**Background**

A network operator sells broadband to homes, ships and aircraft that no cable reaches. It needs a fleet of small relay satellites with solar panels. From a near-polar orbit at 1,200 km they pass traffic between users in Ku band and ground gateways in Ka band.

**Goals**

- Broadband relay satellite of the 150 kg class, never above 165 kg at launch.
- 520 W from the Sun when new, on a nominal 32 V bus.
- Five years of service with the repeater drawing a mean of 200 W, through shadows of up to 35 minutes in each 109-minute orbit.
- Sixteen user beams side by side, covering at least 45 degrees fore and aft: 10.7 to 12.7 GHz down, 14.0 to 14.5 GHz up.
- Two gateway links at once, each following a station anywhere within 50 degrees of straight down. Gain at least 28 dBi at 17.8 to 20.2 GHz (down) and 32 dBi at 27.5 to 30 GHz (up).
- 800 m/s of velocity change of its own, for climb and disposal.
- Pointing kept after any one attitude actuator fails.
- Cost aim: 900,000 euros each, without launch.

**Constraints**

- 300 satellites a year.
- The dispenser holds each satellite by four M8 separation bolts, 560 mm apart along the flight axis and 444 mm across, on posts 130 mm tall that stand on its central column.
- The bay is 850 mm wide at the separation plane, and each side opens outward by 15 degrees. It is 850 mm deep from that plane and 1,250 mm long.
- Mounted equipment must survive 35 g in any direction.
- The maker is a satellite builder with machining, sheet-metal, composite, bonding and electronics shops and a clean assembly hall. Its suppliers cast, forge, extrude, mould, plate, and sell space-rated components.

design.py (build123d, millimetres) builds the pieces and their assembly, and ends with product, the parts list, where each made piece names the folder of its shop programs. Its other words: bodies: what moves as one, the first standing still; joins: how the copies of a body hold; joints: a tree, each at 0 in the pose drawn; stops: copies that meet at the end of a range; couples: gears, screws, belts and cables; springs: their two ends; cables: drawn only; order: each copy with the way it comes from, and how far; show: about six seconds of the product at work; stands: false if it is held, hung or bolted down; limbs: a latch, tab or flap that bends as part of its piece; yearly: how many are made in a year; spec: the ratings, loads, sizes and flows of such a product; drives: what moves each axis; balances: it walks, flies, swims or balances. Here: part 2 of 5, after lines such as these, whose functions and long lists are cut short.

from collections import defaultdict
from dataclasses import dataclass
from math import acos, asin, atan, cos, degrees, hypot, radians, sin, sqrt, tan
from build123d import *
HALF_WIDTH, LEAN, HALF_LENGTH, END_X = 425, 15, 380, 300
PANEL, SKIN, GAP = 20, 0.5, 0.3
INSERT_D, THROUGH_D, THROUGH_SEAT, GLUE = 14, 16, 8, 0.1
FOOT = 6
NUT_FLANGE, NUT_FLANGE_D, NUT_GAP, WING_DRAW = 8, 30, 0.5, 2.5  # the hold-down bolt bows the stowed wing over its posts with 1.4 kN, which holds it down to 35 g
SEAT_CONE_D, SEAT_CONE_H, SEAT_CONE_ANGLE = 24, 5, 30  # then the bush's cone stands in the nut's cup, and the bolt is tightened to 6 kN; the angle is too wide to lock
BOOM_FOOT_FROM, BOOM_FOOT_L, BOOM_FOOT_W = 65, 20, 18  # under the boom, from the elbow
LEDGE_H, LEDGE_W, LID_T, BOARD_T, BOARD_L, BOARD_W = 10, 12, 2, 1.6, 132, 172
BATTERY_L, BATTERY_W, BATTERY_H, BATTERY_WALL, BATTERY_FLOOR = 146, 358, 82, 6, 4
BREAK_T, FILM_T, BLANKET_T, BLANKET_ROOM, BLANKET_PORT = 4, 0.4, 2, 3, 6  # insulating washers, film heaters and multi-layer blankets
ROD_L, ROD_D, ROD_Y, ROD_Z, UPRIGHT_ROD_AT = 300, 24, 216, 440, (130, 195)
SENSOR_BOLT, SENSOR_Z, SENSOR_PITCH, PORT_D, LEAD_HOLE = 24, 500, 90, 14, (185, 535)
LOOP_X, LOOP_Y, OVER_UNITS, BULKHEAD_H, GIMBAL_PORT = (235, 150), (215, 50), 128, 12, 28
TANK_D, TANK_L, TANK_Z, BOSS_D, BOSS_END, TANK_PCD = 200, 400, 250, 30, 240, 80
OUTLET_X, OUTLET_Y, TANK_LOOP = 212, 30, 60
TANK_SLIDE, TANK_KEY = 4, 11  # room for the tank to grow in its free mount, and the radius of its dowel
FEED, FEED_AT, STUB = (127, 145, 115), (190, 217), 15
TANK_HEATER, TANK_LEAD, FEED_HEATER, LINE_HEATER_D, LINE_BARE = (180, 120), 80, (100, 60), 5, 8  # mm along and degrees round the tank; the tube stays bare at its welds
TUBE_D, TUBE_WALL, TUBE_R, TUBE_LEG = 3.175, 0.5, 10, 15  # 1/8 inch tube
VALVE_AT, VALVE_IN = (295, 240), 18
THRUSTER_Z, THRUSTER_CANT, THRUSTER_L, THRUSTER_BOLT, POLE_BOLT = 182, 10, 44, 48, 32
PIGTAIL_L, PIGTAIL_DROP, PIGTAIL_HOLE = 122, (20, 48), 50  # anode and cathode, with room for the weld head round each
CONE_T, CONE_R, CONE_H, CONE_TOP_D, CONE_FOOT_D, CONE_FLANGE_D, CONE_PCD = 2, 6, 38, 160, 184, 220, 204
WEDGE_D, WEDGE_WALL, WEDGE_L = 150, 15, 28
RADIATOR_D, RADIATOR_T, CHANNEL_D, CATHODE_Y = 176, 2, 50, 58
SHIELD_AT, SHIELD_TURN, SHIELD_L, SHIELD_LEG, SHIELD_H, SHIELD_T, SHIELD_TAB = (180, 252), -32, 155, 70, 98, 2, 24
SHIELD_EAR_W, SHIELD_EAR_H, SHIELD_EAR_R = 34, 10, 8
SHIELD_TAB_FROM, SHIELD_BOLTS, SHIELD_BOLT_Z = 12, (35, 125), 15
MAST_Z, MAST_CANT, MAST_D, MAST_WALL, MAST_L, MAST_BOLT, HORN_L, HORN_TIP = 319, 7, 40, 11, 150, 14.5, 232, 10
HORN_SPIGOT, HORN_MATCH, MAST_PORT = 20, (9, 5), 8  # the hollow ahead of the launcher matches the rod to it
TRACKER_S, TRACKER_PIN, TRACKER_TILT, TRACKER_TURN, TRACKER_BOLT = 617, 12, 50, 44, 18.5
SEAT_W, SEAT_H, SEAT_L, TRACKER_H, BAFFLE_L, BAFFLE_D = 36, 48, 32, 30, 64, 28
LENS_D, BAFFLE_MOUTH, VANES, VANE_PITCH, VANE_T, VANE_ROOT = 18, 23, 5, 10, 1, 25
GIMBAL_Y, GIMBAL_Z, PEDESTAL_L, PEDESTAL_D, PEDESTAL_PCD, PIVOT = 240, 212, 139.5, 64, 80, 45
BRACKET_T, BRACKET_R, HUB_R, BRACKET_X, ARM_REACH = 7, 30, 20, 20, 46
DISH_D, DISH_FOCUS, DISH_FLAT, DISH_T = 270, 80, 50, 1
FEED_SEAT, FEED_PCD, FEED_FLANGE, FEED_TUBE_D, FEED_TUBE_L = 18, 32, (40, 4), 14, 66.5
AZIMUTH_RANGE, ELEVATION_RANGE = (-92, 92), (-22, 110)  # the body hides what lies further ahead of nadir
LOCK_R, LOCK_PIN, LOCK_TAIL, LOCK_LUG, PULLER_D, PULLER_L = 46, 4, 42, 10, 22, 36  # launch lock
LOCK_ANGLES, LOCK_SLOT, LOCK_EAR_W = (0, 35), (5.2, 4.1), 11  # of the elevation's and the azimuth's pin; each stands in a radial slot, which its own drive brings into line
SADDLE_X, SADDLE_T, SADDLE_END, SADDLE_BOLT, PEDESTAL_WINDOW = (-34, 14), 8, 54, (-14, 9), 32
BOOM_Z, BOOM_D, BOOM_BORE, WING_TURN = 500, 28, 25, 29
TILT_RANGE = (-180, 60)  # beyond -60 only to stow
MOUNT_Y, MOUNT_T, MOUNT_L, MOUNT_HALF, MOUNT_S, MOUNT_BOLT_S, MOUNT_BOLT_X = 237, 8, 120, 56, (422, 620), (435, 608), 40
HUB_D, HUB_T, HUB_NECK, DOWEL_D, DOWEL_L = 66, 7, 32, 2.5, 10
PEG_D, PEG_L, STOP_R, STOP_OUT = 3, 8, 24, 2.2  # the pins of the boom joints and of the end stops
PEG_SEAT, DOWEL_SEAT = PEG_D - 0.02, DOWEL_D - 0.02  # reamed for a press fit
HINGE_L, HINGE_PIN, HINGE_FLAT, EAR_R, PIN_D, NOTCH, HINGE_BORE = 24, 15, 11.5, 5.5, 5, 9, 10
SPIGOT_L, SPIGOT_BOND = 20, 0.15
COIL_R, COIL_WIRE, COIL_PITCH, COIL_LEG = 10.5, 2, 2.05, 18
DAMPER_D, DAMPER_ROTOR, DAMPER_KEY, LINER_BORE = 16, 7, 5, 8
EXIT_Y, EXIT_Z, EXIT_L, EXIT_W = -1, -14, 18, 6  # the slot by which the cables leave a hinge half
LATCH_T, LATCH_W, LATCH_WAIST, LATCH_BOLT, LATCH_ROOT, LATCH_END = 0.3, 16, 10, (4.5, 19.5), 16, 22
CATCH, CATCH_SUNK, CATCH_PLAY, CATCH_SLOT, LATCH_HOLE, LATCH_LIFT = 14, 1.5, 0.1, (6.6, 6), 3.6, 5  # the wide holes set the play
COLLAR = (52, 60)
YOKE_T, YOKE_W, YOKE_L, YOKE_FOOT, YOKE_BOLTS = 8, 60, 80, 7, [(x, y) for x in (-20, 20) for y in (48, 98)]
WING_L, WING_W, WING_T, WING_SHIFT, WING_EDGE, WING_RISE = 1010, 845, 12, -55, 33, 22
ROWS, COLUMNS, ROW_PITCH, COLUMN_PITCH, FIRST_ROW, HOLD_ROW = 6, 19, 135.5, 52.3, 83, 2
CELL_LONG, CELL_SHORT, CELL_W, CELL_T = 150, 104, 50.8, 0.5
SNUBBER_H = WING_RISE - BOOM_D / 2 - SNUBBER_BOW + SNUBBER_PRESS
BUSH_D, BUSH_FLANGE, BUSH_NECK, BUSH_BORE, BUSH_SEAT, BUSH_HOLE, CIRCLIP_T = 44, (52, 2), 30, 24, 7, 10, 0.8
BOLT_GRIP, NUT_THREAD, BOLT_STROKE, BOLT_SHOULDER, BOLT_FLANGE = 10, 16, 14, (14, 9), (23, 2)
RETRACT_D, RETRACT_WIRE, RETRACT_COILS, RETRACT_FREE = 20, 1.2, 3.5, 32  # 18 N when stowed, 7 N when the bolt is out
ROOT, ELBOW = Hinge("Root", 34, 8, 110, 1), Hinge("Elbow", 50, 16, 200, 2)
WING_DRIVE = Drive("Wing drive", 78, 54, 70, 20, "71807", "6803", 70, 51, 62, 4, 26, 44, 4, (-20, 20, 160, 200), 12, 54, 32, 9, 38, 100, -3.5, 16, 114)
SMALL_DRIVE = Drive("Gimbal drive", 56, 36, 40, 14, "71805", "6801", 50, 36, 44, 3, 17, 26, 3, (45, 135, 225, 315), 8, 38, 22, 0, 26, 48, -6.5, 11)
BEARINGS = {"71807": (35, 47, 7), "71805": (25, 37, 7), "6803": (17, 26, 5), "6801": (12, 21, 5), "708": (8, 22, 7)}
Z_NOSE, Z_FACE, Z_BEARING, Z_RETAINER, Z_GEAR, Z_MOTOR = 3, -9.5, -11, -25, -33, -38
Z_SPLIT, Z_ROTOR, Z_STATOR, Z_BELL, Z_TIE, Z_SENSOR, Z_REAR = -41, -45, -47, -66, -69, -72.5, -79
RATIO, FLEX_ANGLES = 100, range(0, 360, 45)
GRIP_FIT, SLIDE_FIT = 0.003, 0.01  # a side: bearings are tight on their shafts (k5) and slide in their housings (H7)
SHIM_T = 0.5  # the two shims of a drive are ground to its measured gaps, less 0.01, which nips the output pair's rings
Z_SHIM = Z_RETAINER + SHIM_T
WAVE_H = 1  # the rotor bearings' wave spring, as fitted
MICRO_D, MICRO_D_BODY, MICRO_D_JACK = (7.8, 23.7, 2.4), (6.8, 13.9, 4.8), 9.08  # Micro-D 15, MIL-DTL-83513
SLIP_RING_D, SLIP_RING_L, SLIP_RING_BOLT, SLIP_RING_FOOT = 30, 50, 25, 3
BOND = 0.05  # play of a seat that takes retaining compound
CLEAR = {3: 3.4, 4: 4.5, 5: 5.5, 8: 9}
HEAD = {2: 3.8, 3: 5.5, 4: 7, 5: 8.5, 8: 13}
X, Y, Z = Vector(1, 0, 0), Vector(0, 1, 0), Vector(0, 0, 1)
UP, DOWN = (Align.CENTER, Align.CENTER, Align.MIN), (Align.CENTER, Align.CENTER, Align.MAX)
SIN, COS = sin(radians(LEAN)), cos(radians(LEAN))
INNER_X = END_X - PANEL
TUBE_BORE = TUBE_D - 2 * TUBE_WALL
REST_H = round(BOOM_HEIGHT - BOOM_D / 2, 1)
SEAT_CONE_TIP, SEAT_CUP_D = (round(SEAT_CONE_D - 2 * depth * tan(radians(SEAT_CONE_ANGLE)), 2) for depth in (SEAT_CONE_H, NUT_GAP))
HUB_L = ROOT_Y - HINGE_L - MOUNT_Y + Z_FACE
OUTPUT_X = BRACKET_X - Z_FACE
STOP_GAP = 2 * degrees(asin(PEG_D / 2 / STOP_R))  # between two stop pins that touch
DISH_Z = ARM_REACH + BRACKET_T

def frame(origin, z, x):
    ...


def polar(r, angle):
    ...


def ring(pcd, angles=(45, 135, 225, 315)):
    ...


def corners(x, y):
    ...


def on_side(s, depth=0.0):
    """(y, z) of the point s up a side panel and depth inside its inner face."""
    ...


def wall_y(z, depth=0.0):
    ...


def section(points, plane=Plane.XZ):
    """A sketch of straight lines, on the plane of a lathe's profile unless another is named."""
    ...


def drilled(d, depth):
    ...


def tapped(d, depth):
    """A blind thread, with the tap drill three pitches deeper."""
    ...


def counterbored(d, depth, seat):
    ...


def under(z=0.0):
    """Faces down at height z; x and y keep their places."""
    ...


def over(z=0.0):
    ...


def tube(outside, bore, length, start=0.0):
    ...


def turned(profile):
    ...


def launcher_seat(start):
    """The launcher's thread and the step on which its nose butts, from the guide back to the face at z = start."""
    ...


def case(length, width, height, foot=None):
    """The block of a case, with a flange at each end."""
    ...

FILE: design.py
def make_battery_blanket():
    """A hood, taped to the case's ends; the port and the heater's lead pass its roof."""
    length, width, roof = BATTERY_L + 2 * BLANKET_ROOM, BATTERY_W + GLUE, BATTERY_H + LID_T + BLANKET_ROOM + GLUE
    with BuildPart() as part:
        with BuildSketch(Plane.XY.offset(FOOT)):
            RectangleRounded(length + 2 * BLANKET_T, width + 2 * BLANKET_T, 2 * BLANKET_T)
        extrude(amount=roof + BLANKET_T - FOOT)
        with BuildSketch():
            RectangleRounded(length, width, BLANKET_T)
        extrude(amount=roof, mode=Mode.SUBTRACT)
        with BuildSketch(Plane.XY.offset(roof)):
            RectangleRounded(42, 16, 2)
            with Locations((length / 2 - BLANKET_PORT / 2 - 0.2, 0)):
                Circle(BLANKET_PORT / 2)
        extrude(amount=BLANKET_T, mode=Mode.SUBTRACT)
    return part.part


def make_battery_mat():
    """The blanket between the case and the deck."""
    with BuildPart() as part:
        Box(BATTERY_L, BATTERY_W - 2 * BLANKET_T, BLANKET_T, align=DOWN)
    return part.part


PLUG_H = 12


def make_unit(length, width, height):
    """A bought electronics unit with two mated connectors on its lid."""
    with BuildPart() as part:
        add(case(length, width, height))
        with BuildSketch(Plane.XY.offset(height)):
            with Locations((-length / 4, 0), (length / 4, 0)):
                RectangleRounded(16, width - 24, 3)
        extrude(amount=PLUG_H)
    return part.part


SENSOR_BOLTS = ring(2 * SENSOR_BOLT, (0, 180))


def two_bolt_foot():
    with BuildSketch() as sketch:
        SlotCenterToCenter(2 * SENSOR_BOLT, 16)
        with Locations(*SENSOR_BOLTS):
            Circle(CLEAR[5] / 2, mode=Mode.SUBTRACT)
    return sketch.sketch


def make_sensor(d, height):
    """A bought sensor or socket on two screws; its connector reaches through the panel."""
    with BuildPart() as part:
        extrude(two_bolt_foot(), FOOT)
        Cylinder(d / 2, height, align=UP)
        Cylinder(PORT_D / 2 - 1, PANEL + 4, align=DOWN)
    return part.part


ROD_BOLTS = [(-ROD_L / 2 - 8, 0), (ROD_L / 2 + 8, 0)]


def make_torque_rod():
    with BuildPart() as part:
        with Locations((0, 0, ROD_D / 2 + 2)):
            Cylinder(ROD_D / 2, ROD_L - 20, rotation=(0, 90, 0))
        with Locations((8 - ROD_L / 2, 0), (ROD_L / 2 - 8, 0)):
            Box(16, ROD_D + 2, ROD_D + 4, align=UP)
        with Locations(*ROD_BOLTS):
            Box(16, ROD_D + 2, FOOT, align=UP)
            Cylinder(CLEAR[5] / 2, FOOT, align=UP, mode=Mode.SUBTRACT)
    return part.part


def make_switch():  # its plunger, of 6 mm stroke, is drawn in one with it
    return turned([(0, -30), (3, -30), (3, -18), (4, -18), (4, 0), (6.5, 0), (6.5, 2), (2, 2), (2, 8, 0.8), (0, 8)])


def make_cable_bush(hole, bore, length):
    return turned([(bore / 2, -length), (hole / 2 - 0.02, -length), (hole / 2 - 0.02, 0), (hole / 2 + 1.5, 0), (hole / 2 + 1.5, 1), (bore / 2, 1)])


def make_bulkhead_connector(hole):  # the socket is bonded into the panel, and its plug is drawn in one with it
    return turned([(0, -PANEL - 4), (hole / 2 - 0.05, -PANEL - 4, 0.5), (hole / 2 - 0.05, 0), (hole / 2 + 2, 0), (hole / 2 + 2, BULKHEAD_H, 1), (0, BULKHEAD_H)])


def make_tie_mount(height):  # the ties round the trunk are left out
    with BuildPart() as part:
        Box(14, 28, height, align=UP)
        with Locations((0, 0, height - 5)):
            Box(5, 28, 2, mode=Mode.SUBTRACT)
    return part.part


# ---------------------------------------------------------------- propulsion
def stub(length):
    """A tube's end that stands out of a unit."""
    Cylinder(TUBE_D / 2, length, align=UP)
    Cylinder(TUBE_BORE / 2, length, align=UP, mode=Mode.SUBTRACT)


def make_tank():
    with BuildPart() as part:
        with BuildSketch(Plane.XZ):
            SlotOverall(TANK_L, TANK_D, rotation=90)
            with Locations((0, TANK_SLIDE / 2)):
                Rectangle(BOSS_D, 2 * BOSS_END - TANK_SLIDE)
            SlotOverall(TANK_L - 12, TANK_D - 12, rotation=90, mode=Mode.SUBTRACT)
            split(bisect_by=Plane.YZ)
        revolve(axis=Axis.Z)
        with Locations(frame((0, 0, OUTLET_X), X, Y)):
            stub(OUTLET_Y)
        with Locations((0, 0, OUTLET_X + 2)):
            drilled(4, 25)
        with Locations((0, 0, BOSS_END)):
            drilled(8, 18)
        with Locations((TANK_KEY, 0, BOSS_END)):
            drilled(DOWEL_SEAT, DOWEL_L / 2)
    return part.part


def make_tank_heater():
    length, angle = TANK_HEATER
    with BuildPart() as part:
        with BuildSketch(Plane.XZ.rotated((0, 0, -angle / 2))):
            with Locations((TANK_D / 2, 0)):
                Rectangle(FILM_T, length, align=(Align.MIN, Align.CENTER))
        revolve(axis=Axis.Z, revolution_arc=angle)
    return part.part


def make_tank_blanket():
    """One half, taped on over a heater."""
    inside = 2 * FILM_T + GLUE
    with BuildPart() as part:
        with BuildSketch(Plane.XZ.rotated((0, 0, -90))):
            SlotOverall(TANK_L + inside + 2 * BLANKET_T, TANK_D + inside + 2 * BLANKET_T, rotation=90)
            SlotOverall(TANK_L + inside, TANK_D + inside, rotation=90, mode=Mode.SUBTRACT)
            Rectangle(BOSS_D + 1, 2 * BOSS_END, mode=Mode.SUBTRACT)
            split(bisect_by=Plane.YZ)
        revolve(axis=Axis.Z, revolution_arc=180)
        with Locations(frame((TANK_D / 2 + 2 * BLANKET_T, 0, TANK_LEAD), X, Y)):
            drilled(BLANKET_PORT, 3 * BLANKET_T)
    return part.part


MOUNT_FLOOR = INNER_X - BREAK_T - BOSS_END
TANK_MOUNT = [(8, 0), (50, 0, 0.5), (50, 10, 0.5), (25, 10), (20, MOUNT_FLOOR + 18, 0.5), (BOSS_D / 2 + 0.03, MOUNT_FLOOR + 18, 1), (BOSS_D / 2 + 0.03, MOUNT_FLOOR), (4.5, MOUNT_FLOOR), (4.5, MOUNT_FLOOR - 10), (8, MOUNT_FLOOR - 10)]


def make_tank_mount():
    with BuildPart() as part:
        revolve(section(TANK_MOUNT), Axis.Z)
        with Locations(*over(10)(ring(TANK_PCD))):
            drilled(5, 10)
        with Locations((-TANK_KEY, 0, MOUNT_FLOOR)):
            drilled(DOWEL_D + 0.1, DOWEL_L / 2 + 1)
    return part.part


def make_feed_unit():
    with BuildPart() as part:
        add(case(*FEED))
        with Locations((0, 0, FEED[2])):
            Box(30, 12, PLUG_H, align=UP)
        with Locations(*FEED_STUBS):
            stub(STUB)
            drilled(TUBE_BORE, FEED[0] / 2)
        with Locations((0, 0, FEED[2] / 2)):  # the way through its valves and regulator
            Box(4, FEED[1] - 10, FEED[2] - 10, mode=Mode.SUBTRACT)
    return part.part


def make_fill_valve():
    with BuildPart() as part:
        revolve(section([(0, -PANEL), (7.95, -PANEL), (7.95, 0), (9, 0), (9, 28), (11, 28), (11, 44, 2), (0, 44)]), Axis.Z)
        extrude(two_bolt_foot(), FOOT)
        with Locations(*under(-PANEL)([(0, 0)])):
            stub(VALVE_IN)
    return part.part


def bent_tube(*points, outside=TUBE_D, bore=TUBE_BORE):
    """Starts along z at the origin; the points are its corners and its end."""
    with BuildPart() as part:
        with BuildLine():
            FilletPolyline((0, 0, 0), *points, radius=TUBE_R)
        with BuildSketch():
            Circle(outside / 2)
            Circle(bore / 2, mode=Mode.SUBTRACT)
        sweep()
    return part.part


def elbow_tube(first, second):
    """Runs along z for first, then along x for second, both to the corner."""
    return bent_tube((0, 0, first), (second, 0, first))


FEED_FROM, FEED_TO = FEED_AT[0] - FEED[0] / 2 - STUB, FEED_AT[0] + FEED[0] / 2 + STUB
THRUSTER_TUBE, FILL_TUBE = (TUBE_R + TUBE_LEG, FEED_FROM), (TUBE_R + 10, VALVE_AT[0] - FEED_TO)


def make_thruster_tube():
    return elbow_tube(*THRUSTER_TUBE)


def make_fill_tube():
    return elbow_tube(*FILL_TUBE)


def tank_loop(short=0):
    start, end = TUBE_R + TUBE_LEG - short, FEED_FROM - OUTLET_Y - 2 * short
    return (0, 0, start), (TANK_LOOP, 0, start), (TANK_LOOP, 0, end - start), (0, 0, end - start), (0, 0, end)


def make_tank_tube():
    """Its loop gives to the welds' shrinkage and to the tank's movement."""
    return bent_tube(*tank_loop())


def make_line_heater():  # its turns and their foil wrap are drawn as a sleeve
    return bent_tube(*tank_loop(LINE_BARE), outside=LINE_HEATER_D, bore=TUBE_D + BOND)


def spun_line(points, radius, thickness):
    """The wall of a spun piece: its mandrel's line with round corners, and the same a thickness further out."""
    with BuildSketch(Plane.XZ) as sketch:
        with BuildLine():
            FilletPolyline(*points, radius=radius)
            offset(amount=thickness, side=Side.RIGHT)
        make_face()
    return sketch.sketch


CONE_LINE = [(PIGTAIL_HOLE, 0), (CONE_TOP_D / 2 - CONE_T, 0), (CONE_FOOT_D / 2 - CONE_T, CONE_H - CONE_T), (CONE_FLANGE_D / 2, CONE_H - CONE_T)]
WEDGE_PCD, SQUARE = WEDGE_D - WEDGE_WALL, (0, 90, 180, 270)


def make_thruster_cone():
    with BuildPart() as part:
        revolve(spun_line(CONE_LINE, CONE_R, CONE_T), Axis.Z)
        with Locations(*ring(WEDGE_PCD, SQUARE)):
            drilled(CLEAR[5], CONE_T)
        with Locations(*over(CONE_H - CONE_T)(ring(CONE_PCD))):
            drilled(CLEAR[5], CONE_T)
    return part.part


WEDGE_FACE = Pos(0, 0, WEDGE_L) * Rot(0, -THRUSTER_CANT, 0)


def make_thruster_wedge():
    """Aims the thrust through the centre of mass."""
    with BuildPart() as part:
        add(tube(WEDGE_D, WEDGE_D - 2 * WEDGE_WALL, 2 * WEDGE_L))
        split(bisect_by=Plane(WEDGE_FACE), keep=Keep.BOTTOM)
        with Locations(*under()(ring(WEDGE_PCD, SQUARE))):
            tapped(5, 10)
        with Locations(*[WEDGE_FACE * Pos(*spot) for spot in corners(THRUSTER_BOLT, THRUSTER_BOLT)]):
            tapped(5, 10)
    return part.part


def make_thruster():
    with BuildPart() as part:
        with BuildSketch():
            RectangleRounded(2 * THRUSTER_BOLT + 16, 2 * THRUSTER_BOLT + 16, 8)
            Rectangle(2 * CATHODE_Y + 16, 20)
            with Locations(*corners(THRUSTER_BOLT, THRUSTER_BOLT)):
                Circle(CLEAR[5] / 2, mode=Mode.SUBTRACT)
        extrude(amount=4)
        with BuildSketch(Plane.XY.offset(THRUSTER_L)):
            RectangleRounded(86, 86, 12)
        extrude(amount=-6)
        Cylinder(CHANNEL_D / 2 + 4, THRUSTER_L + 5, align=UP)
        with Locations(*corners(POLE_BOLT, POLE_BOLT)):
            Cylinder(10, THRUSTER_L - 1, align=UP)
        with Locations((-CATHODE_Y, 0), (CATHODE_Y, 0)):
            Cylinder(7, THRUSTER_L + 9, align=UP)
        add(tube(CHANNEL_D, CHANNEL_D - 20, 25, THRUSTER_L - 20), mode=Mode.SUBTRACT)
        with Locations(*over(THRUSTER_L)(corners(POLE_BOLT, POLE_BOLT))):
            drilled(3, 10)
        with Locations(*under()([(-drop, 0) for drop in PIGTAIL_DROP])):
            stub(PIGTAIL_L)
        with Locations(*under()([(-PIGTAIL_DROP[0], 0)])):
            drilled(TUBE_BORE, THRUSTER_L - 15)
        with Locations((-PIGTAIL_DROP[1], 0, 3)):
            drilled(TUBE_BORE, 3)
        with Locations((0, 6, 2)):
            Box(2 * CATHODE_Y + 2, 2, 2, mode=Mode.SUBTRACT)
        with Locations(*[(x, 3, 2) for x in (-CATHODE_Y, -PIGTAIL_DROP[1], CATHODE_Y)]):
            Box(2, 8, 2, mode=Mode.SUBTRACT)
        with Locations(*over(THRUSTER_L + 9)(ring(2 * CATHODE_Y, (0, 180)))):
            drilled(TUBE_BORE, THRUSTER_L + 8)
    return part.part


def make_thruster_radiator():
    with BuildPart() as part:
        with BuildSketch():
            Circle(RADIATOR_D / 2)
            Circle(CHANNEL_D / 2 + 6, mode=Mode.SUBTRACT)
            with Locations((-CATHODE_Y, 0), (CATHODE_Y, 0)):
                Circle(10, mode=Mode.SUBTRACT)
            with Locations(*corners(POLE_BOLT, POLE_BOLT)):
                Circle(CLEAR[3] / 2, mode=Mode.SUBTRACT)
        extrude(amount=RADIATOR_T)
    return part.part


def bent_leg(plane, leg):
    """A square bend of the shield and the leg after it, in section."""
    t = SHIELD_T
    with BuildSketch(plane) as sketch:
        with Locations((2 * t, 2 * t)):
            Circle(2 * t)
            Circle(t, mode=Mode.SUBTRACT)
        Rectangle(2 * t, 2 * t, align=Align.MIN, mode=Mode.INTERSECT)
        with Locations((0, 2 * t)):
            Rectangle(t, leg - 2 * t, align=Align.MIN)
    return sketch.sketch


def make_plume_shield():
    t = SHIELD_T
    with BuildPart() as part:
        with Locations((2 * t, -SHIELD_H)):
            Box(SHIELD_L - 2 * t, SHIELD_H - 2 * t, t, align=Align.MIN)
        extrude(bent_leg(Plane.XZ.offset(2 * t), SHIELD_LEG), SHIELD_H - 2 * t, dir=-Y)
        with BuildSketch(Plane.YZ):
            with Locations((-2 * t - SHIELD_EAR_W / 2, SHIELD_LEG)):
                RectangleRounded(SHIELD_EAR_W, 2 * SHIELD_EAR_H, SHIELD_EAR_R)
        extrude(amount=t)
        extrude(bent_leg(Plane((SHIELD_TAB_FROM, 0, 0), -Y, -X), SHIELD_TAB), SHIELD_L - SHIELD_TAB_FROM, dir=X)
        with Locations(*[frame((x, -t, SHIELD_BOLT_Z), -Y, X) for x in SHIELD_BOLTS]):
            drilled(CLEAR[5], t)
    return part.part


# ---------------------------------------------------------------- command antenna and star trackers
MAST_FOOT = Rot(0, -MAST_CANT, 0)
MAST_BOLTS = [(0, -MAST_BOLT), (0, MAST_BOLT)]
MAST_BORE = MAST_D - 2 * MAST_WALL


def make_antenna_mast():
    with BuildPart() as part:
        add(tube(MAST_D, MAST_BORE, MAST_L + 10, -10))
        split(bisect_by=Plane(MAST_FOOT), keep=Keep.TOP)
        with Locations(*[MAST_FOOT * spot for spot in under()(MAST_BOLTS)]):
            tapped(5, 10)
    return part.part


HORN = [(0, HORN_MATCH[1] + 1.7), (HORN_MATCH[0] / 2, HORN_MATCH[1]), (HORN_MATCH[0] / 2, 0), *launcher_seat(-HORN_SPIGOT)[1:], (MAST_BORE / 2 - 0.15, -HORN_SPIGOT, 0.5), (MAST_BORE / 2 - 0.15, 0),
        (MAST_D / 2, 0), (MAST_D / 2, 15), (HORN_TIP / 2, HORN_L), (0, HORN_L)]


def make_cone_antenna():
    """A tapered dielectric rod, fed by the launcher in its spigot."""
    return turned(HORN)


SEAT_FACE = Pos(0, 0, SEAT_L) * Rot(0, -TRACKER_TILT, 0)
SEAT_PINS = [polar(TRACKER_PIN, 180 + side * (90 - LEAN - TRACKER_TURN)) for side in (-1, 1)]
TRACKER_BOLTS = [(0, -TRACKER_BOLT), (0, TRACKER_BOLT)]


def make_tracker_seat():
    with BuildPart() as part:
        Box(SEAT_W, SEAT_H, 2 * SEAT_L, align=UP)
        split(bisect_by=Plane(SEAT_FACE), keep=Keep.BOTTOM)
        with Locations((0, 0, 2 * SEAT_L)):
            counterbored(5, 2 * SEAT_L, 2 * SEAT_L - 8)
        with Locations(*under()(SEAT_PINS)):
            drilled(DOWEL_D + 0.02, 6)
        with Locations(*[SEAT_FACE * Pos(*spot) for spot in TRACKER_BOLTS]):
            tapped(4, 8)
    return part.part


def make_star_tracker():
    with BuildPart() as part:
        with BuildSketch():
            RectangleRounded(44, SEAT_H, 5)
        extrude(amount=TRACKER_H)
        Cylinder(LENS_D / 2, TRACKER_H + 8, align=UP)
        with Locations(*over(TRACKER_H)(TRACKER_BOLTS)):
            counterbored(4, TRACKER_H, TRACKER_H - 9)
    return part.part


VANE_Z = [BAFFLE_L - k * VANE_PITCH for k in range(VANES + 1)]
BAFFLE = [(LENS_D / 2 + 0.03, 0, 0.5), (BAFFLE_D / 2, 0, 0.4), (BAFFLE_D / 2, BAFFLE_L, 0.4), (BAFFLE_MOUTH / 2, BAFFLE_L), (LENS_D / 2 + 0.03, VANE_Z[-1])]


def make_baffle():
    """Black inside, with thin vanes that trap the light from outside the tracker's field."""
    with BuildPart() as part:
        revolve(section(BAFFLE), Axis.Z)
        with Locations(*[(0, 0, z) for z in VANE_Z[1:]]):
            Cylinder(VANE_ROOT / 2, VANE_PITCH - VANE_T, align=UP, mode=Mode.SUBTRACT)
    return part.part


# ---------------------------------------------------------------- drives
def housing_profile(d):
    seat, flange = BEARINGS[d.bearing][1] / 2 + SLIDE_FIT, d.flange_d / 2
    outside = [(d.body_d / 2, Z_FACE - FOOT), (flange, Z_FACE - FOOT, 0.5), (flange, Z_FACE, 0.5)] if flange else [(d.body_d / 2, Z_FACE, 0.5)]
    return [(d.gear_d / 2 + 0.01, Z_SPLIT, 0.5), (d.body_d / 2, Z_SPLIT, 0.5), *outside, (d.pilot_d / 2 - 0.02, Z_FACE), (d.pilot_d / 2 - 0.02, d.pilot_z, 0.4), (d.hub_d / 2 + 0.5, d.pilot_z),
            (d.hub_d / 2 + 0.5, Z_FACE), (seat - 2, Z_FACE), (seat - 2, Z_BEARING), (seat, Z_BEARING), (seat, Z_SHIM, 0.4), (d.gear_d / 2 + 0.01, Z_SHIM)]


def drive_housing(d):
    with BuildPart() as part:
        revolve(section(housing_profile(d)), Axis.Z)
        with Locations(*under(Z_SHIM)(ring(d.tie_pcd, SQUARE))):
            tapped(d.tie, 8.5)
        with Locations(*over(Z_FACE)(ring(d.mount_pcd))):
            drilled(CLEAR[5], FOOT) if d.flange_d else tapped(3, 7.5)
    return part.part


def output_profile(d):
    """The pilot at its rear end centres the flexspline."""
    seat, end, pilot = BEARINGS[d.bearing][0] / 2, Z_SHIM, d.flex_pilot / 2 - SLIDE_FIT
    return [(d.tube_d / 2 + 0.03, Z_RETAINER - 2.5, 0.3), (pilot, Z_RETAINER - 2.5, 0.3), (pilot, end), (seat + GRIP_FIT, end, 0.5), (seat + GRIP_FIT, Z_BEARING), (seat + 1.5, Z_BEARING), (seat + 1.5, Z_FACE + 0.5), (d.hub_d / 2, Z_FACE + 0.5, 0.3), (d.hub_d / 2, 0, 0.3),
            (d.spigot_d / 2 - 0.02, 0), (d.spigot_d / 2 - 0.02, Z_NOSE, 0.5), (d.tube_d / 2 - 1, Z_NOSE, 0.5), (d.tube_d / 2 - 1, end + 10), (d.tube_d / 2 + 0.03, end + 10)]


def output_shaft(d):
    with BuildPart() as part:
        revolve(section(output_profile(d)), Axis.Z)
        with Locations(*ring(d.out_pcd, d.out_angles)):
            drilled(d.out, 9) if d.flange_d else tapped(d.out, 6)
        with Locations(*under(Z_SHIM)(ring(d.flex_pcd, FLEX_ANGLES))):
            tapped(3, 6.5)
    return part.part


def shim(outside, bore, holes, screw):
    with BuildPart() as part:
        with BuildSketch():
            Circle(outside / 2)
            Circle(bore / 2, mode=Mode.SUBTRACT)
            with Locations(*holes):
                Circle(CLEAR[screw] / 2, mode=Mode.SUBTRACT)
        extrude(amount=SHIM_T)
    return part.part


def shaft_shim(d):
    """The flexspline's boss lies flat on it."""
    return shim(BEARINGS[d.bearing][0] - 0.5, d.flex_pilot + 0.3, ring(d.flex_pcd, FLEX_ANGLES), 3)


def housing_shim(d):
    """The tie screws bear through it, past the retainer's lip."""
    return shim(d.gear_d - 0.4, BEARINGS[d.bearing][1] + 0.5, ring(d.tie_pcd, SQUARE), d.tie)


def retainer_profile(d):
    lip, outside = BEARINGS[d.bearing][1] / 2 - 1.8, d.gear_d / 2 - 0.05
    return [(d.cup_d / 2 + 1, Z_GEAR), (outside, Z_GEAR, 0.3), (outside, Z_RETAINER, 0.3), (lip, Z_RETAINER), (lip, Z_RETAINER - 1.5), (d.cup_d / 2 + 1, Z_RETAINER - 1.5)]


def retainer(d):
    with BuildPart() as part:
        revolve(section(retainer_profile(d)), Axis.Z)
        with Locations(*over(Z_RETAINER)(ring(d.tie_pcd, SQUARE))):
            drilled(CLEAR[d.tie], Z_RETAINER - Z_GEAR)
    return part.part


def motor_housing_profile(d):
    seat, end, stator = BEARINGS[d.rotor_bearing][1] / 2 + SLIDE_FIT, Z_BELL - d.longer, d.stator_d / 2 + 0.02
    return [(stator, end, 0.5), (d.body_d / 2, end, 0.5), (d.body_d / 2, Z_SPLIT - GAP, 0.5), (d.gear_d / 2 - 0.01, Z_SPLIT - GAP), (d.gear_d / 2 - 0.01, Z_MOTOR, 0.3), (d.cup_d / 2 + 1, Z_MOTOR), (d.cup_d / 2 + 1, Z_MOTOR - 0.8),
            (seat - 1.5, Z_MOTOR - 0.8), (seat - 1.5, Z_ROTOR + 5), (seat, Z_ROTOR + 5), (seat, Z_ROTOR, 0.3), (stator - 1, Z_ROTOR), (stator - 1, Z_STATOR), (stator, Z_STATOR)]


def motor_housing(d):
    with BuildPart() as part:
        revolve(section(motor_housing_profile(d)), Axis.Z)
        with Locations(*over(Z_MOTOR)(ring(d.tie_pcd, SQUARE))):
            drilled(CLEAR[d.tie], Z_MOTOR - Z_BELL + d.longer)
    return part.part


def bell_profile(d):
    seat, sensor, pilot = BEARINGS[d.rotor_bearing][1] / 2 + SLIDE_FIT, d.sensor_d / 2 + 0.03, d.stator_d / 2
    points = [(sensor, Z_REAR, 0.4), (d.body_d / 2, Z_REAR, 1), (d.body_d / 2, Z_BELL, 0.5), (pilot, Z_BELL), (pilot, Z_BELL + 2.5, 0.4), (seat, Z_BELL + 2.5, 0.4), (seat, Z_BELL - 4 - WAVE_H), (seat - 1.5, Z_BELL - 4 - WAVE_H), (seat - 1.5, Z_SENSOR), (sensor, Z_SENSOR)]
    return [(r, z - d.longer, *edge) for r, z, *edge in points]


def rear_face(d):
    """Faces out of the end bell; its origin is on the axis, and the connector lies along x."""
    return Rot(0, 0, 45) * Pos(0, 0, Z_REAR - d.longer) * Rot(180, 0, 0)


def plug_radius(d):
    return d.sensor_d / 2 + 6.5


MICRO_D_JACKS, SLIP_RING_BOLTS, PLUG_POCKET = [(0, -MICRO_D_JACK), (0, MICRO_D_JACK)], [(0, -SLIP_RING_BOLT), (0, SLIP_RING_BOLT)], (9, 14.3, 5)


def end_bell(d):
    with BuildPart() as part:
        revolve(section(bell_profile(d)), Axis.Z)
        with Locations(*under(Z_REAR - d.longer)(ring(d.tie_pcd, SQUARE))):
            counterbored(d.tie, Z_BELL - Z_REAR, Z_TIE - Z_REAR)
        with BuildSketch(Plane(rear_face(d))):
            with Locations((plug_radius(d) - 0.8, 0)):
                RectangleRounded(*PLUG_POCKET[:2], 2.1)
        extrude(amount=-PLUG_POCKET[2], mode=Mode.SUBTRACT)
        with Locations(rear_face(d) * Pos(d.sensor_d / 2 + 3, 0)):
            drilled(CLEAR[3], Z_BELL + 2.5 - Z_REAR)
        with Locations(*[rear_face(d) * Pos(plug_radius(d), y) for _, y in MICRO_D_JACKS]):
            tapped(2, 4.5)
        if d.flange_d:
            with Locations(*[rear_face(d) * Pos(*spot) for spot in SLIP_RING_BOLTS]):
                tapped(3, 6)
    return part.part


def cam_bore(d):
    return BEARINGS[d.rotor_bearing][0] - 1


def rotor_shaft_profile(d):
    r, bore, end = BEARINGS[d.rotor_bearing][0] / 2 + GRIP_FIT, d.tube_d / 2 + 0.3, Z_BELL - 4 - d.longer
    seat = (cam_bore(d) - BOND) / 2
    return [(bore, end), (r, end, 0.3), (r, Z_MOTOR), (seat, Z_MOTOR), (seat, Z_GEAR, 0.3), (bore, Z_GEAR)]


def cable_tube_span(d):
    return Z_REAR - d.longer, Z_SHIM + 10


def cable_tube(d):
    start, end = cable_tube_span(d)
    return tube(d.tube_d, d.tube_d - 2, end - start, start)


def make_wing_drive_housing():
    return drive_housing(WING_DRIVE)


def make_wing_drive_output_shaft():
    return output_shaft(WING_DRIVE)


def make_wing_drive_shaft_shim():
    return shaft_shim(WING_DRIVE)


def make_wing_drive_housing_shim():
    return housing_shim(WING_DRIVE)


def make_wing_drive_retainer():
    return retainer(WING_DRIVE)


def make_wing_drive_motor_housing():
    return motor_housing(WING_DRIVE)


def make_wing_drive_end_bell():
    return end_bell(WING_DRIVE)


def make_wing_drive_rotor_shaft():
    return turned(rotor_shaft_profile(WING_DRIVE))


def make_wing_drive_cable_tube():
    return cable_tube(WING_DRIVE)


def make_gimbal_drive_housing():
    return drive_housing(SMALL_DRIVE)


def make_gimbal_drive_output_shaft():
    return output_shaft(SMALL_DRIVE)


def make_gimbal_drive_shaft_shim():
    return shaft_shim(SMALL_DRIVE)


def make_gimbal_drive_housing_shim():
    return housing_shim(SMALL_DRIVE)


def make_gimbal_drive_retainer():
    return retainer(SMALL_DRIVE)


def make_gimbal_drive_motor_housing():
    return motor_housing(SMALL_DRIVE)


def make_gimbal_drive_end_bell():
    return end_bell(SMALL_DRIVE)


def make_gimbal_drive_rotor_shaft():
    return turned(rotor_shaft_profile(SMALL_DRIVE))


def make_gimbal_drive_cable_tube():
    return cable_tube(SMALL_DRIVE)


def make_circular_spline(d):
    with BuildPart() as part:
        add(tube(d.gear_d, d.cup_d + 0.2, Z_GEAR - Z_MOTOR, Z_MOTOR))
        with Locations(*over(Z_GEAR)(ring(d.tie_pcd, SQUARE))):
            drilled(CLEAR[d.tie], Z_GEAR - Z_MOTOR)
    return part.part

def make_flexspline(d):
    boss, cup, bore, floor = BEARINGS[d.bearing][0] / 2 + 1.5, d.cup_d / 2, d.flex_pilot / 2, Z_RETAINER - 3
    with BuildPart() as part:
        revolve(section([(bore, Z_RETAINER), (bore, floor), (cup - 0.5, floor), (cup - 0.5, Z_MOTOR), (cup, Z_MOTOR), (cup, floor + 0.5), (boss, floor + 0.5), (boss, Z_RETAINER)]), Axis.Z)
        with Locations(*over(Z_RETAINER)(ring(d.flex_pcd, FLEX_ANGLES))):
            drilled(CLEAR[3], 3)
    return part.part


def make_wave_generator(d):
    return tube(d.cup_d - 1.4, cam_bore(d), Z_GEAR - Z_MOTOR, Z_MOTOR)


def make_stator(d):
    """Eight wound poles inside a ring."""
    length, reach = 16 + d.longer, (d.stator_d - d.rotor_d) / 2
    with BuildPart() as part:
        with BuildSketch(Plane.XY.offset(Z_STATOR)):
            Circle(d.stator_d / 2)
            Circle(d.stator_d / 2 - 2.5, mode=Mode.SUBTRACT)
            with PolarLocations(d.rotor_d / 2 + reach / 2 - 1, 8):
                Rectangle(reach, d.rotor_d / 3.3)
            Circle(d.rotor_d / 2 + 0.15, mode=Mode.SUBTRACT)
        extrude(amount=-length)
    return part.part


def make_rotor(d):
    bore, end = (BEARINGS[d.rotor_bearing][0] + BOND) / 2 + GRIP_FIT, Z_BELL + 1 - d.longer
    return turned([(bore, end), (bore + 1.25, end), (bore + 1.25, end + 3), (d.rotor_d / 2, end + 3), (d.rotor_d / 2, Z_ROTOR - 3), (bore + 1.25, Z_ROTOR - 3), (bore + 1.25, Z_ROTOR), (bore, Z_ROTOR)])


def make_sensor_stator(d):
    return tube(d.sensor_d, d.tube_d + 6.6, Z_SENSOR - Z_REAR, Z_REAR - d.longer)


def make_sensor_rotor(d):
    return tube(d.tube_d + 6, d.tube_d + 0.05, Z_SENSOR - Z_REAR - 1, Z_REAR - d.longer + 0.5)


def make_wave_spring(d):  # drawn as a ring of its fitted height
    outside = BEARINGS[d.rotor_bearing][1]
    return tube(outside - 0.4, outside - 3.6, WAVE_H)


def make_drive_plug():  # socket and plug are drawn mated
    with BuildPart() as part:
        with BuildSketch():
            RectangleRounded(*MICRO_D[:2], 1)
            with Locations(*MICRO_D_JACKS):
                Circle(1.15, mode=Mode.SUBTRACT)
        extrude(amount=MICRO_D[2])
        with BuildSketch(Plane.XY.offset(-MICRO_D_BODY[2])):
            RectangleRounded(*MICRO_D_BODY[:2], 2)
        extrude(amount=MICRO_D_BODY[2] + PLUG_H)
    return part.part


def make_slip_ring_stator():
    with BuildPart() as part:
        with BuildSketch():
            SlotCenterToCenter(2 * SLIP_RING_BOLT, 9, rotation=90)
            with Locations(*SLIP_RING_BOLTS):
                Circle(CLEAR[3] / 2, mode=Mode.SUBTRACT)
        extrude(amount=SLIP_RING_FOOT)
        Cylinder(SLIP_RING_D / 2, SLIP_RING_L, align=UP)
        Cylinder(7, 1, align=UP, mode=Mode.SUBTRACT)
    return part.part


SHAFT_BORE, CONNECTOR_L, CONNECTOR_H = WING_DRIVE.tube_d - 2, 12, 6


def make_slip_ring_rotor():
    r = (SHAFT_BORE - BOND) / 2
    return turned([(0, -CONNECTOR_L), (r, -CONNECTOR_L, 0.5), (r, 0), (6.5, 0), (6.5, 0.8), (0, 0.8)])


def make_root_socket():
    r = (SHAFT_BORE - BOND) / 2
    return turned([(0, -CONNECTOR_L), (r, -CONNECTOR_L, 0.5), (r, 0), (4, 0), (4, -CONNECTOR_H), (0, -CONNECTOR_H)])


def make_root_plug():
    return turned([(0, -CONNECTOR_H), (4, -CONNECTOR_H, 0.3), (4, 0), (6, 0), (6, CONNECTOR_H, 0.5), (0, CONNECTOR_H)])


def make_rotary_joint_stator():
    return turned([(0, 1), (5, 1), (5, 0), (9, 0), (9, 12), (4, 12), (4, 18), (0, 18)])


def make_rotary_joint_rotor():
    return turned([(0, -12), (2.97, -12), (2.97, 0), (4.5, 0), (4.5, 0.8), (0, 0.8)])


def make_bearing_ring(size, outer):
    bore, outside, width = BEARINGS[size]
    race = bore + 0.32 * (outside - bore)
    seat, free = (outside / 2, race / 2 + 0.2) if outer else (bore / 2, race / 2)
    return turned([(free, 0), (seat, 0, 0.3), (seat, width, 0.3), (free, width)])


# ---------------------------------------------------------------- wings
def mount_section():
    top, bottom, front = BOOM_Z + MOUNT_HALF, BOOM_Z - MOUNT_HALF, MOUNT_Y + MOUNT_T
    return [on_side(MOUNT_S[0]), (wall_y(bottom), bottom), (front, bottom), (front, top), (wall_y(top), top), on_side(MOUNT_S[1]), on_side(MOUNT_S[1], MOUNT_T), (wall_y(top + MOUNT_T, MOUNT_T), top + MOUNT_T),
            (MOUNT_Y, top + MOUNT_T), (MOUNT_Y, bottom - MOUNT_T), (wall_y(bottom - MOUNT_T, MOUNT_T), bottom - MOUNT_T), on_side(MOUNT_S[0], MOUNT_T)]


MOUNT_BOLTS = [(x, s) for x in (-MOUNT_BOLT_X, MOUNT_BOLT_X) for s in MOUNT_BOLT_S]


def make_drive_mount():
    face = frame((0, MOUNT_Y, BOOM_Z), -Y, X)
    with BuildPart() as part:
        extrude(section(mount_section(), Plane.YZ), MOUNT_L / 2, both=True)
        with Locations(face):
            drilled(WING_DRIVE.pilot_d, MOUNT_T)
        with Locations(*[face * Pos(*spot) for spot in ring(WING_DRIVE.mount_pcd)]):
            drilled(5, MOUNT_T)
        with Locations(*[frame((x, *on_side(s)), (0, COS, SIN), X) for x, s in MOUNT_BOLTS]):
            drilled(CLEAR[5], MOUNT_T)
    return part.part


ROOT_HUB = [(WING_DRIVE.spigot_d / 2, 0, 0.5), (HUB_D / 2, 0, 0.5), (HUB_D / 2, HUB_T, 0.5), (HUB_NECK / 2, HUB_T), (HUB_NECK / 2, HUB_L, 1), (BOOM_BORE / 2, HUB_L, 0.5), (BOOM_BORE / 2, HUB_L - SPIGOT_L - 1), (WING_DRIVE.spigot_d / 2, HUB_L - SPIGOT_L - 1)]


def peg_hole(centre, d=PEG_D):
    """Two pins in it clock a joint of the boom, and carry its load if the bond cracks."""
    with Locations(centre):
        Cylinder(d / 2, HUB_D, rotation=(0, 90, 0), mode=Mode.SUBTRACT)


def make_root_hub():
    with BuildPart() as part:
        revolve(section(ROOT_HUB), Axis.Z)
        with Locations(*over(HUB_T)(ring(WING_DRIVE.out_pcd, WING_DRIVE.out_angles))):
            drilled(CLEAR[4], HUB_T)
        peg_hole((0, 0, HUB_L - SPIGOT_L / 2))
    return part.part


def ear_section(x):
    with BuildSketch(Plane.YZ.offset(x)) as sketch:
        with Locations((HINGE_PIN - NOTCH, -NOTCH)):
            Rectangle(NOTCH, NOTCH, align=Align.MIN)
        with Locations((HINGE_PIN, 0)):
            Circle(EAR_R)
        fillet([v for v in sketch.vertices() if abs((Vector(v) - Vector(HINGE_PIN, 0)).length - EAR_R) < 0.01 and v.X < HINGE_PIN + 1], 2.6)
    return sketch.sketch


LATCH_BOLTS = [(-LATCH_BOLT[1], -LATCH_BOLT[0]), (-LATCH_BOLT[1], LATCH_BOLT[0])]
LATCH_SEAT = frame((0, -HINGE_FLAT, 0), -Y, Z)
SPRING_FLOOR = HINGE_PIN - COIL_R - COIL_WIRE / 2


LATCH_THREAD = HINGE_FLAT + EXIT_Y - EXIT_W / 2  # through into the slot


def hinge_half(h):
    """Two of these butt at z = 0 and fold about a pin on the +y side."""
    r, half, (first, second) = BOOM_D / 2, h.width / 2, h.ears
    tangent = degrees(atan((HINGE_PIN - NOTCH) / half) - acos(r / hypot(half, HINGE_PIN - NOTCH)))
    with BuildPart() as part:
        with BuildSketch():
            Circle(r)
            Polygon(polar(r, 180 - tangent), polar(r, tangent), (half, HINGE_PIN - NOTCH), (half, HINGE_PIN), (-half, HINGE_PIN), (-half, HINGE_PIN - NOTCH), align=None)
        extrude(amount=-HINGE_L)
        Cylinder(BOOM_BORE / 2 - SPIGOT_BOND, HINGE_L + SPIGOT_L, align=DOWN)
        with Locations((0, -HINGE_FLAT, 0)):
            Box(BOOM_D, r, HINGE_L, align=(Align.CENTER, Align.MAX, Align.MAX), mode=Mode.SUBTRACT)
        with BuildSketch():
            for left, right in ((first[1], second[0]), (second[1], half + 10)):
                with Locations((left, HINGE_PIN - NOTCH)):
                    RectangleRounded(right - left, 3 * NOTCH, 1.6, align=Align.MIN)
        extrude(amount=-NOTCH, mode=Mode.SUBTRACT)
        with BuildSketch(Plane.XZ.offset(-SPRING_FLOOR)):
            RectangleRounded(2 * second[0], 2 * (COIL_LEG + 2), 2.1)
        extrude(amount=-HINGE_PIN, mode=Mode.SUBTRACT)
        for left, right in h.ears:
            extrude(ear_section(left), right - left, dir=X)
        with BuildSketch(Plane.YZ):
            with Locations((EXIT_Y, EXIT_Z)):
                SlotOverall(EXIT_L, EXIT_W, rotation=90)
        extrude(amount=half, both=True, mode=Mode.SUBTRACT)
        with Locations(*under(-HINGE_L - SPIGOT_L)([(0, 0)])):
            drilled(HINGE_BORE, SPIGOT_L + 3)
        peg_hole((0, 0, -HINGE_L - SPIGOT_L / 2), PEG_SEAT)
        with Locations(frame((half, HINGE_PIN, 0), X, Y)):
            drilled(PIN_D, h.width)
        with Locations(frame((second[1], HINGE_PIN - DAMPER_KEY, -DAMPER_KEY), X, Y)):
            drilled(DOWEL_SEAT, second[1] - second[0])
        with Locations(*[LATCH_SEAT * Pos(*spot) for spot in LATCH_BOLTS]):
            tapped(3, LATCH_THREAD)
        with Locations(LATCH_SEAT * Pos(-CATCH, 0)):
            drilled(6, CATCH_SUNK)
            tapped(3, LATCH_THREAD)
    return part.part


def make_root_hinge_half():
    return hinge_half(ROOT)


def make_elbow_hinge_half():
    return hinge_half(ELBOW)


CLIP_PLAY = 0.2


def make_hinge_pin(h):
    r, groove = PIN_D / 2 - 0.02, h.width + CLIP_PLAY
    return turned([(0, -1.5), (4, -1.5, 0.3), (4, 0), (r, 0), (r, groove), (1.6, groove), (1.6, groove + 0.65), (r, groove + 0.65), (r, groove + 2, 0.4), (0, groove + 2)])


def make_clip(outside, groove, thickness):
    with BuildPart() as part:
        add(tube(outside, groove, thickness))
        Box(outside, min(0.85 * groove, 7), thickness, align=(Align.MIN, Align.CENTER, Align.MIN), mode=Mode.SUBTRACT)
    return part.part


def hinge_spring(h):
    with BuildPart() as part:
        add(tube(2 * COIL_R + COIL_WIRE, 2 * COIL_R - COIL_WIRE, h.coil_l + COIL_WIRE, -(h.coil_l + COIL_WIRE) / 2))
        with Locations(*[frame((0, -COIL_R, way * h.coil_l / 2), X * way, Y) for way in (-1, 1)]):
            Cylinder(COIL_WIRE / 2 - 0.01, COIL_LEG, align=UP)
    return part.part


def make_root_hinge_spring():
    return hinge_spring(ROOT)


def make_elbow_hinge_spring():
    return hinge_spring(ELBOW)


def make_damper(length):
    """The case or the rotor of a vane damper, from its free end; a dowel in its slot keys it to a hinge half."""
    with BuildPart() as part:
        add(tube(DAMPER_D, PIN_D + 0.1, length))
        with BuildSketch():
            with Locations((DAMPER_KEY * sqrt(2) + DOWEL_D / 2, 0)):
                SlotCenterToCenter(DOWEL_D, DOWEL_D + 0.05)
        extrude(amount=DAMPER_ROTOR - 0.2, mode=Mode.SUBTRACT)
    return part.part


def make_latch():
    """The catch screw's head comes up under it, lifts it with 0.6 N, and slides on until the slot drops over it."""
    with BuildPart() as part:
        with BuildSketch():
            with Locations((-HINGE_L, 0)):
                RectangleRounded(HINGE_L + LATCH_END, LATCH_W, 1.5, align=(Align.MIN, Align.CENTER))
            with Locations((-LATCH_ROOT, LATCH_W / 2), (-LATCH_ROOT, -LATCH_W / 2)):
                SlotOverall(LATCH_ROOT + CATCH - 4, LATCH_W - LATCH_WAIST, align=(Align.MIN, Align.CENTER), mode=Mode.SUBTRACT)
            with Locations(*LATCH_BOLTS):
                Circle(LATCH_HOLE / 2, mode=Mode.SUBTRACT)
            with Locations((CATCH + HEAD[3] / 2 + CATCH_PLAY, 0)):
                SlotOverall(*CATCH_SLOT, align=(Align.MAX, Align.CENTER), mode=Mode.SUBTRACT)
        extrude(amount=LATCH_T)
    return part.part


def make_boom_tube(length):
    with BuildPart() as part:
        add(tube(BOOM_D, BOOM_BORE, length))
        for z in (SPIGOT_L / 2, length - SPIGOT_L / 2):
            peg_hole((0, 0, z))
    return part.part


def make_boom_foot():
    """The folded elbow stands on it, pressed down by the wing's snubber."""
    with BuildPart() as part:
        with BuildSketch():
            Rectangle(BOOM_FOOT_W, BOOM_D / 2 + REST_H, align=(Align.CENTER, Align.MAX))
            Circle(BOOM_D / 2 + BOND, mode=Mode.SUBTRACT)
        extrude(amount=BOOM_FOOT_L / 2, both=True)
    return part.part


def stop_holes(face, limits):
    """For the two fixed pins of an axis, in either hand; at 0 the moving pin lies along x of the face."""
    with Locations(*[face * Pos(*polar(STOP_R, hand * (limit + beyond * STOP_GAP))) for hand in (-1, 1) for limit, beyond in zip(limits, (-1, 1))]):
        drilled(PEG_SEAT, BRACKET_T)


def drive_seat(face):
    """Pilot bore and sunk screws for a gimbal drive behind the face."""
    with Locations(face):
        drilled(SMALL_DRIVE.pilot_d, BRACKET_T)
    with Locations(*[face * Pos(*spot) for spot in ring(SMALL_DRIVE.mount_pcd)]):
        counterbored(3, BRACKET_T, 3.2)


def output_seat(face, thickness):
    """Pilot bore and screws for a gimbal drive's output behind the face, and the hole of the moving stop pin along its x."""
    with Locations(face * Pos(STOP_R, 0)):
        drilled(PEG_SEAT, thickness)
    with Locations(face):
        drilled(SMALL_DRIVE.spigot_d, thickness)
    with Locations(*[face * Pos(*spot) for spot in ring(SMALL_DRIVE.out_pcd)]):
        drilled(CLEAR[3], thickness)


def make_tip_fitting():
    r = BOOM_D / 2
    with BuildPart() as part:
        with BuildSketch(Plane.YZ.offset(-r)) as plate:
            Circle(BRACKET_R)
            Rectangle(COLLAR[1], BOOM_D, align=(Align.MAX, Align.CENTER))
            fillet([v for v in plate.vertices() if -BRACKET_R < v.X < 0], 6.5)
        extrude(amount=BRACKET_T)
        with BuildSketch(Plane.XZ.offset(COLLAR[0])):
            Circle(r)
            Rectangle(r, BOOM_D, align=(Align.MAX, Align.CENTER))
        extrude(amount=COLLAR[1] - COLLAR[0])
        with Locations(frame((0, -COLLAR[1] - SPIGOT_L, 0), -Y, X)):
            Cylinder(BOOM_BORE / 2 - SPIGOT_BOND, SPIGOT_L, align=DOWN)
            drilled(HINGE_BORE, SPIGOT_L + COLLAR[1] - COLLAR[0])
        peg_hole((0, -COLLAR[1] - SPIGOT_L / 2, 0), PEG_SEAT)
        drive_seat(frame((-r, 0, 0), -X, Y))
        stop_holes(frame((-r, 0, 0), -X, Y), TILT_RANGE)
    return part.part


def make_yoke():
    low, end = WING_RISE - YOKE_FOOT, WING_EDGE + YOKE_L
    with BuildPart() as part:
        with BuildSketch(Plane.YZ):
            with BuildLine():
                CenterArc((0, 0), HUB_R, 90, 190)
                Polyline(polar(HUB_R, 280), (end, low), (end, WING_RISE), (WING_EDGE, WING_RISE), (0, HUB_R))
            make_face()
        extrude(amount=YOKE_T / 2, both=True)
        with Locations((0, WING_EDGE, low)):
            Box(YOKE_W, YOKE_L, YOKE_FOOT, align=(Align.CENTER, Align.MIN, Align.MIN))
        output_seat(frame((YOKE_T / 2, 0, 0), X, Y), YOKE_T)
        with Locations(*under(low)(YOKE_BOLTS)):
            counterbored(4, YOKE_FOOT, 4)
    return part.part


BOLT_L, BOLT_TOP = WING_T - BUSH_SEAT + NUT_GAP + SEAT_CONE_H + BOLT_GRIP, BOLT_SHOULDER[1] + BOLT_FLANGE[1]
CIRCLIP_Z, CIRCLIP_D = BOLT_STROKE + BOLT_TOP - BUSH_SEAT, 25.2  # the groove of a light retaining ring for a bore of 24
RETRACT_L = BOLT_STROKE + BOLT_SHOULDER[1]
BUSH = [(BUSH_HOLE / 2, -WING_T - SEAT_CONE_H), (SEAT_CONE_TIP / 2, -WING_T - SEAT_CONE_H), (SEAT_CONE_D / 2, -WING_T), (BUSH_D / 2, -WING_T, 0.5), (BUSH_D / 2, 0), (BUSH_FLANGE[0] / 2, 0),
        (BUSH_FLANGE[0] / 2, BUSH_FLANGE[1], 0.5), (BUSH_NECK / 2, BUSH_FLANGE[1]), (BUSH_NECK / 2, CIRCLIP_Z + 3, 0.5), (BUSH_BORE / 2, CIRCLIP_Z + 3, 0.3), (BUSH_BORE / 2, CIRCLIP_Z + CIRCLIP_T + 0.1),
        (CIRCLIP_D / 2, CIRCLIP_Z + CIRCLIP_T + 0.1), (CIRCLIP_D / 2, CIRCLIP_Z), (BUSH_BORE / 2, CIRCLIP_Z), (BUSH_BORE / 2, -BUSH_SEAT), (BUSH_HOLE / 2, -BUSH_SEAT)]


def make_hold_down_bush():
    """Its flange bears on the cell side's skin; its cone is dry-lubricated."""
    return turned(BUSH)


def make_hold_down_bolt():
    """The release nut grips it for launch; then its spring draws it wholly back into the bush, against a circlip."""
    (shoulder, under_flange), flange = BOLT_SHOULDER, BOLT_FLANGE[0]
    with BuildPart() as part:
        revolve(section([(0, -BOLT_L), (4, -BOLT_L, 0.8), (4, 0), (shoulder / 2, 0), (shoulder / 2, under_flange), (flange / 2, under_flange), (flange / 2, BOLT_TOP), (0, BOLT_TOP)]), Axis.Z)
        with BuildSketch(Plane.XY.offset(BOLT_TOP)):
            RegularPolygon(3, 6, major_radius=False)
        extrude(amount=-5, mode=Mode.SUBTRACT)
    return part.part


def make_bolt_spring():
    return tube(RETRACT_D, RETRACT_D - 2 * RETRACT_WIRE, RETRACT_L)


def make_snubber():
    """Presses the folded boom onto its foot beside the elbow."""
    with BuildPart() as part:
        Cylinder(10, SNUBBER_H, align=UP)
    return part.part


def make_cell_string(gap):
    columns = [(k - (COLUMNS - 1) / 2) * COLUMN_PITCH for k in range(COLUMNS)]
    with BuildPart() as part:
        with BuildSketch():
            with Locations(*[(x, 0) for x in columns if x or not gap]):
                Polygon((-CELL_W / 2, -CELL_LONG / 2), (CELL_W / 2, -CELL_SHORT / 2), (CELL_W / 2, CELL_SHORT / 2), (-CELL_W / 2, CELL_LONG / 2), align=None)
        extrude(amount=CELL_T)
        with Locations((0, -40), (0, 40)):
            Box(2 * columns[-1], 2, CELL_T / 2, align=UP)
    return part.part


def make_diode_block():
    with BuildPart() as part:
        Box(40, 50, 10, align=UP)
    return part.part


# ---------------------------------------------------------------- dishes
PEDESTAL = [(SMALL_DRIVE.body_d / 2 + 1, 0, 0.5), (PEDESTAL_PCD / 2 + 8, 0, 0.5), (PEDESTAL_PCD / 2 + 8, FOOT, 0.5), (PEDESTAL_D / 2, FOOT), (PEDESTAL_D / 2, PEDESTAL_L, 1),
            (SMALL_DRIVE.pilot_d / 2, PEDESTAL_L, 0.3), (SMALL_DRIVE.pilot_d / 2, PEDESTAL_L - BRACKET_T, 0.3), (SMALL_DRIVE.body_d / 2 + 1, PEDESTAL_L - BRACKET_T)]
SADDLE_BOLTS, PULLERS = [(x, 0) for x in SADDLE_BOLT], [polar(LOCK_R, 90 + angle) for angle in LOCK_ANGLES]
SADDLE_SEAT = frame((0, SADDLE_END, PEDESTAL_L - SADDLE_T / 2), Y, X)


def make_pedestal():
    with BuildPart() as part:
        revolve(section(PEDESTAL), Axis.Z)
        with Locations(*over(PEDESTAL_L)(ring(SMALL_DRIVE.mount_pcd))):
            counterbored(3, BRACKET_T, 3.2)
        with Locations(*over(FOOT)(ring(PEDESTAL_PCD))):
            drilled(CLEAR[5], FOOT)
        with Locations(frame((0, PEDESTAL_D / 2, PEDESTAL_WINDOW), Y, X)):
            drilled(10, 8)
        with Locations(*[SADDLE_SEAT * Pos(x, y, PEDESTAL_D / 2 - SADDLE_END) for x, y in SADDLE_BOLTS]):
            tapped(3, 9.5)
        stop_holes(frame((0, 0, PEDESTAL_L), Z, Y), [90 + limit for limit in AZIMUTH_RANGE])
    return part.part


def make_lock_saddle():
    """Holds both pin pullers on the pedestal's side."""
    with BuildPart() as part:
        with BuildSketch(Plane.XY.offset(PEDESTAL_L)):
            with Locations((SADDLE_X[0], SADDLE_END)):
                Rectangle(SADDLE_X[1] - SADDLE_X[0], SADDLE_END - PEDESTAL_D / 3, align=(Align.MIN, Align.MAX))
            Circle(PEDESTAL_D / 2, mode=Mode.SUBTRACT)
            with Locations(*PULLERS):
                Circle(4, mode=Mode.SUBTRACT)
        extrude(amount=-SADDLE_T)
        with Locations(*[SADDLE_SEAT * Pos(*spot) for spot in SADDLE_BOLTS]):
            drilled(CLEAR[3], SADDLE_END)
    return part.part


def make_pin_puller():  # its pin, of 10 mm stroke, is drawn pulled and in one with it
    return turned([(0, -PULLER_L), (PULLER_D / 2, -PULLER_L, 1), (PULLER_D / 2, 0, 1), (4, 0), (4, SADDLE_T), (LOCK_PIN / 2, SADDLE_T), (LOCK_PIN / 2, SADDLE_T + 2, 0.6), (0, SADDLE_T + 2)])


def make_gimbal_bracket():
    """For launch one pin stands in its ear, and locks the azimuth."""
    (x, y), half = polar(LOCK_R, LOCK_ANGLES[1]), LOCK_EAR_W / 2
    with BuildPart() as part:
        with BuildSketch():
            Circle(HUB_R)
            Rectangle(BRACKET_X + BRACKET_T, 2 * HUB_R, align=(Align.MIN, Align.CENTER))
            Polygon((0, HUB_R), (BRACKET_X + BRACKET_T, HUB_R), (BRACKET_X + BRACKET_T, y - half), (x + half, y - half), (x + half, y + half), (BRACKET_X, y + half), align=None)
            with Locations((x, y)):
                SlotOverall(*LOCK_SLOT, rotation=LOCK_ANGLES[1], mode=Mode.SUBTRACT)
        extrude(amount=BRACKET_T)
        with BuildSketch(Plane.YZ.offset(BRACKET_X)):
            with BuildLine():
                ThreePointArc((BRACKET_R, PIVOT), (0, PIVOT + BRACKET_R), (-BRACKET_R, PIVOT))
                Polyline((-BRACKET_R, PIVOT), (-BRACKET_R, PIVOT - 20), (-HUB_R, 0), (y + half, 0), (y + half, BRACKET_T), (BRACKET_R, PIVOT))
            make_face()
        extrude(amount=BRACKET_T)
        output_seat(Pos(0, 0, BRACKET_T), BRACKET_T)
        drive_seat(frame((BRACKET_X + BRACKET_T, 0, PIVOT), X, Y))
        stop_holes(frame((BRACKET_X + BRACKET_T, 0, PIVOT), X, Z), ELEVATION_RANGE)
    return part.part


def make_dish_arm():
    """For launch the dish faces -X, and the other pin stands in the lug on the arm's tail, which locks the elevation."""
    r = DISH_FLAT / 2 - 3
    with BuildPart() as part:
        with BuildSketch(Plane.XY.offset(ARM_REACH)):
            Circle(r)
            Rectangle(OUTPUT_X + BRACKET_T, 2 * r, align=(Align.MIN, Align.CENTER))
        extrude(amount=BRACKET_T)
        with BuildSketch(Plane.YZ.offset(OUTPUT_X)):
            Circle(r)
            Rectangle(2 * r, ARM_REACH, align=(Align.CENTER, Align.MIN))
            Polygon((-LOCK_LUG / 2, -LOCK_TAIL), (LOCK_LUG / 2, -LOCK_TAIL), polar(r, -25), polar(r, 205), align=None)
        extrude(amount=BRACKET_T)
        with Locations((OUTPUT_X, 0, -LOCK_TAIL)):
            Box(LOCK_R + LOCK_LUG / 2 - OUTPUT_X, LOCK_LUG, LOCK_LUG, align=(Align.MIN, Align.CENTER, Align.MIN))
        with BuildSketch(Plane.XY.offset(-LOCK_TAIL)):
            with Locations((LOCK_R, 0)):
                SlotOverall(*LOCK_SLOT)
        extrude(amount=LOCK_LUG, mode=Mode.SUBTRACT)
        output_seat(frame((OUTPUT_X + BRACKET_T, 0, 0), X, Z), BRACKET_T)
        with Locations((0, 0, DISH_Z)):
            drilled(FEED_SEAT, BRACKET_T)
        with Locations(*over(DISH_Z)(ring(FEED_PCD))):
            drilled(3, BRACKET_T)
    return part.part


DISH_HOLE = FEED_SEAT + 0.2


def dish_line(steps=12):
    """The mirror: a flat seat, then a paraboloid."""
    start, rim = DISH_FLAT / 2, DISH_D / 2
    return [(r, (r * r - start * start) / (4 * DISH_FOCUS)) for r in (start + (rim - start) * k / steps for k in range(steps + 1))]
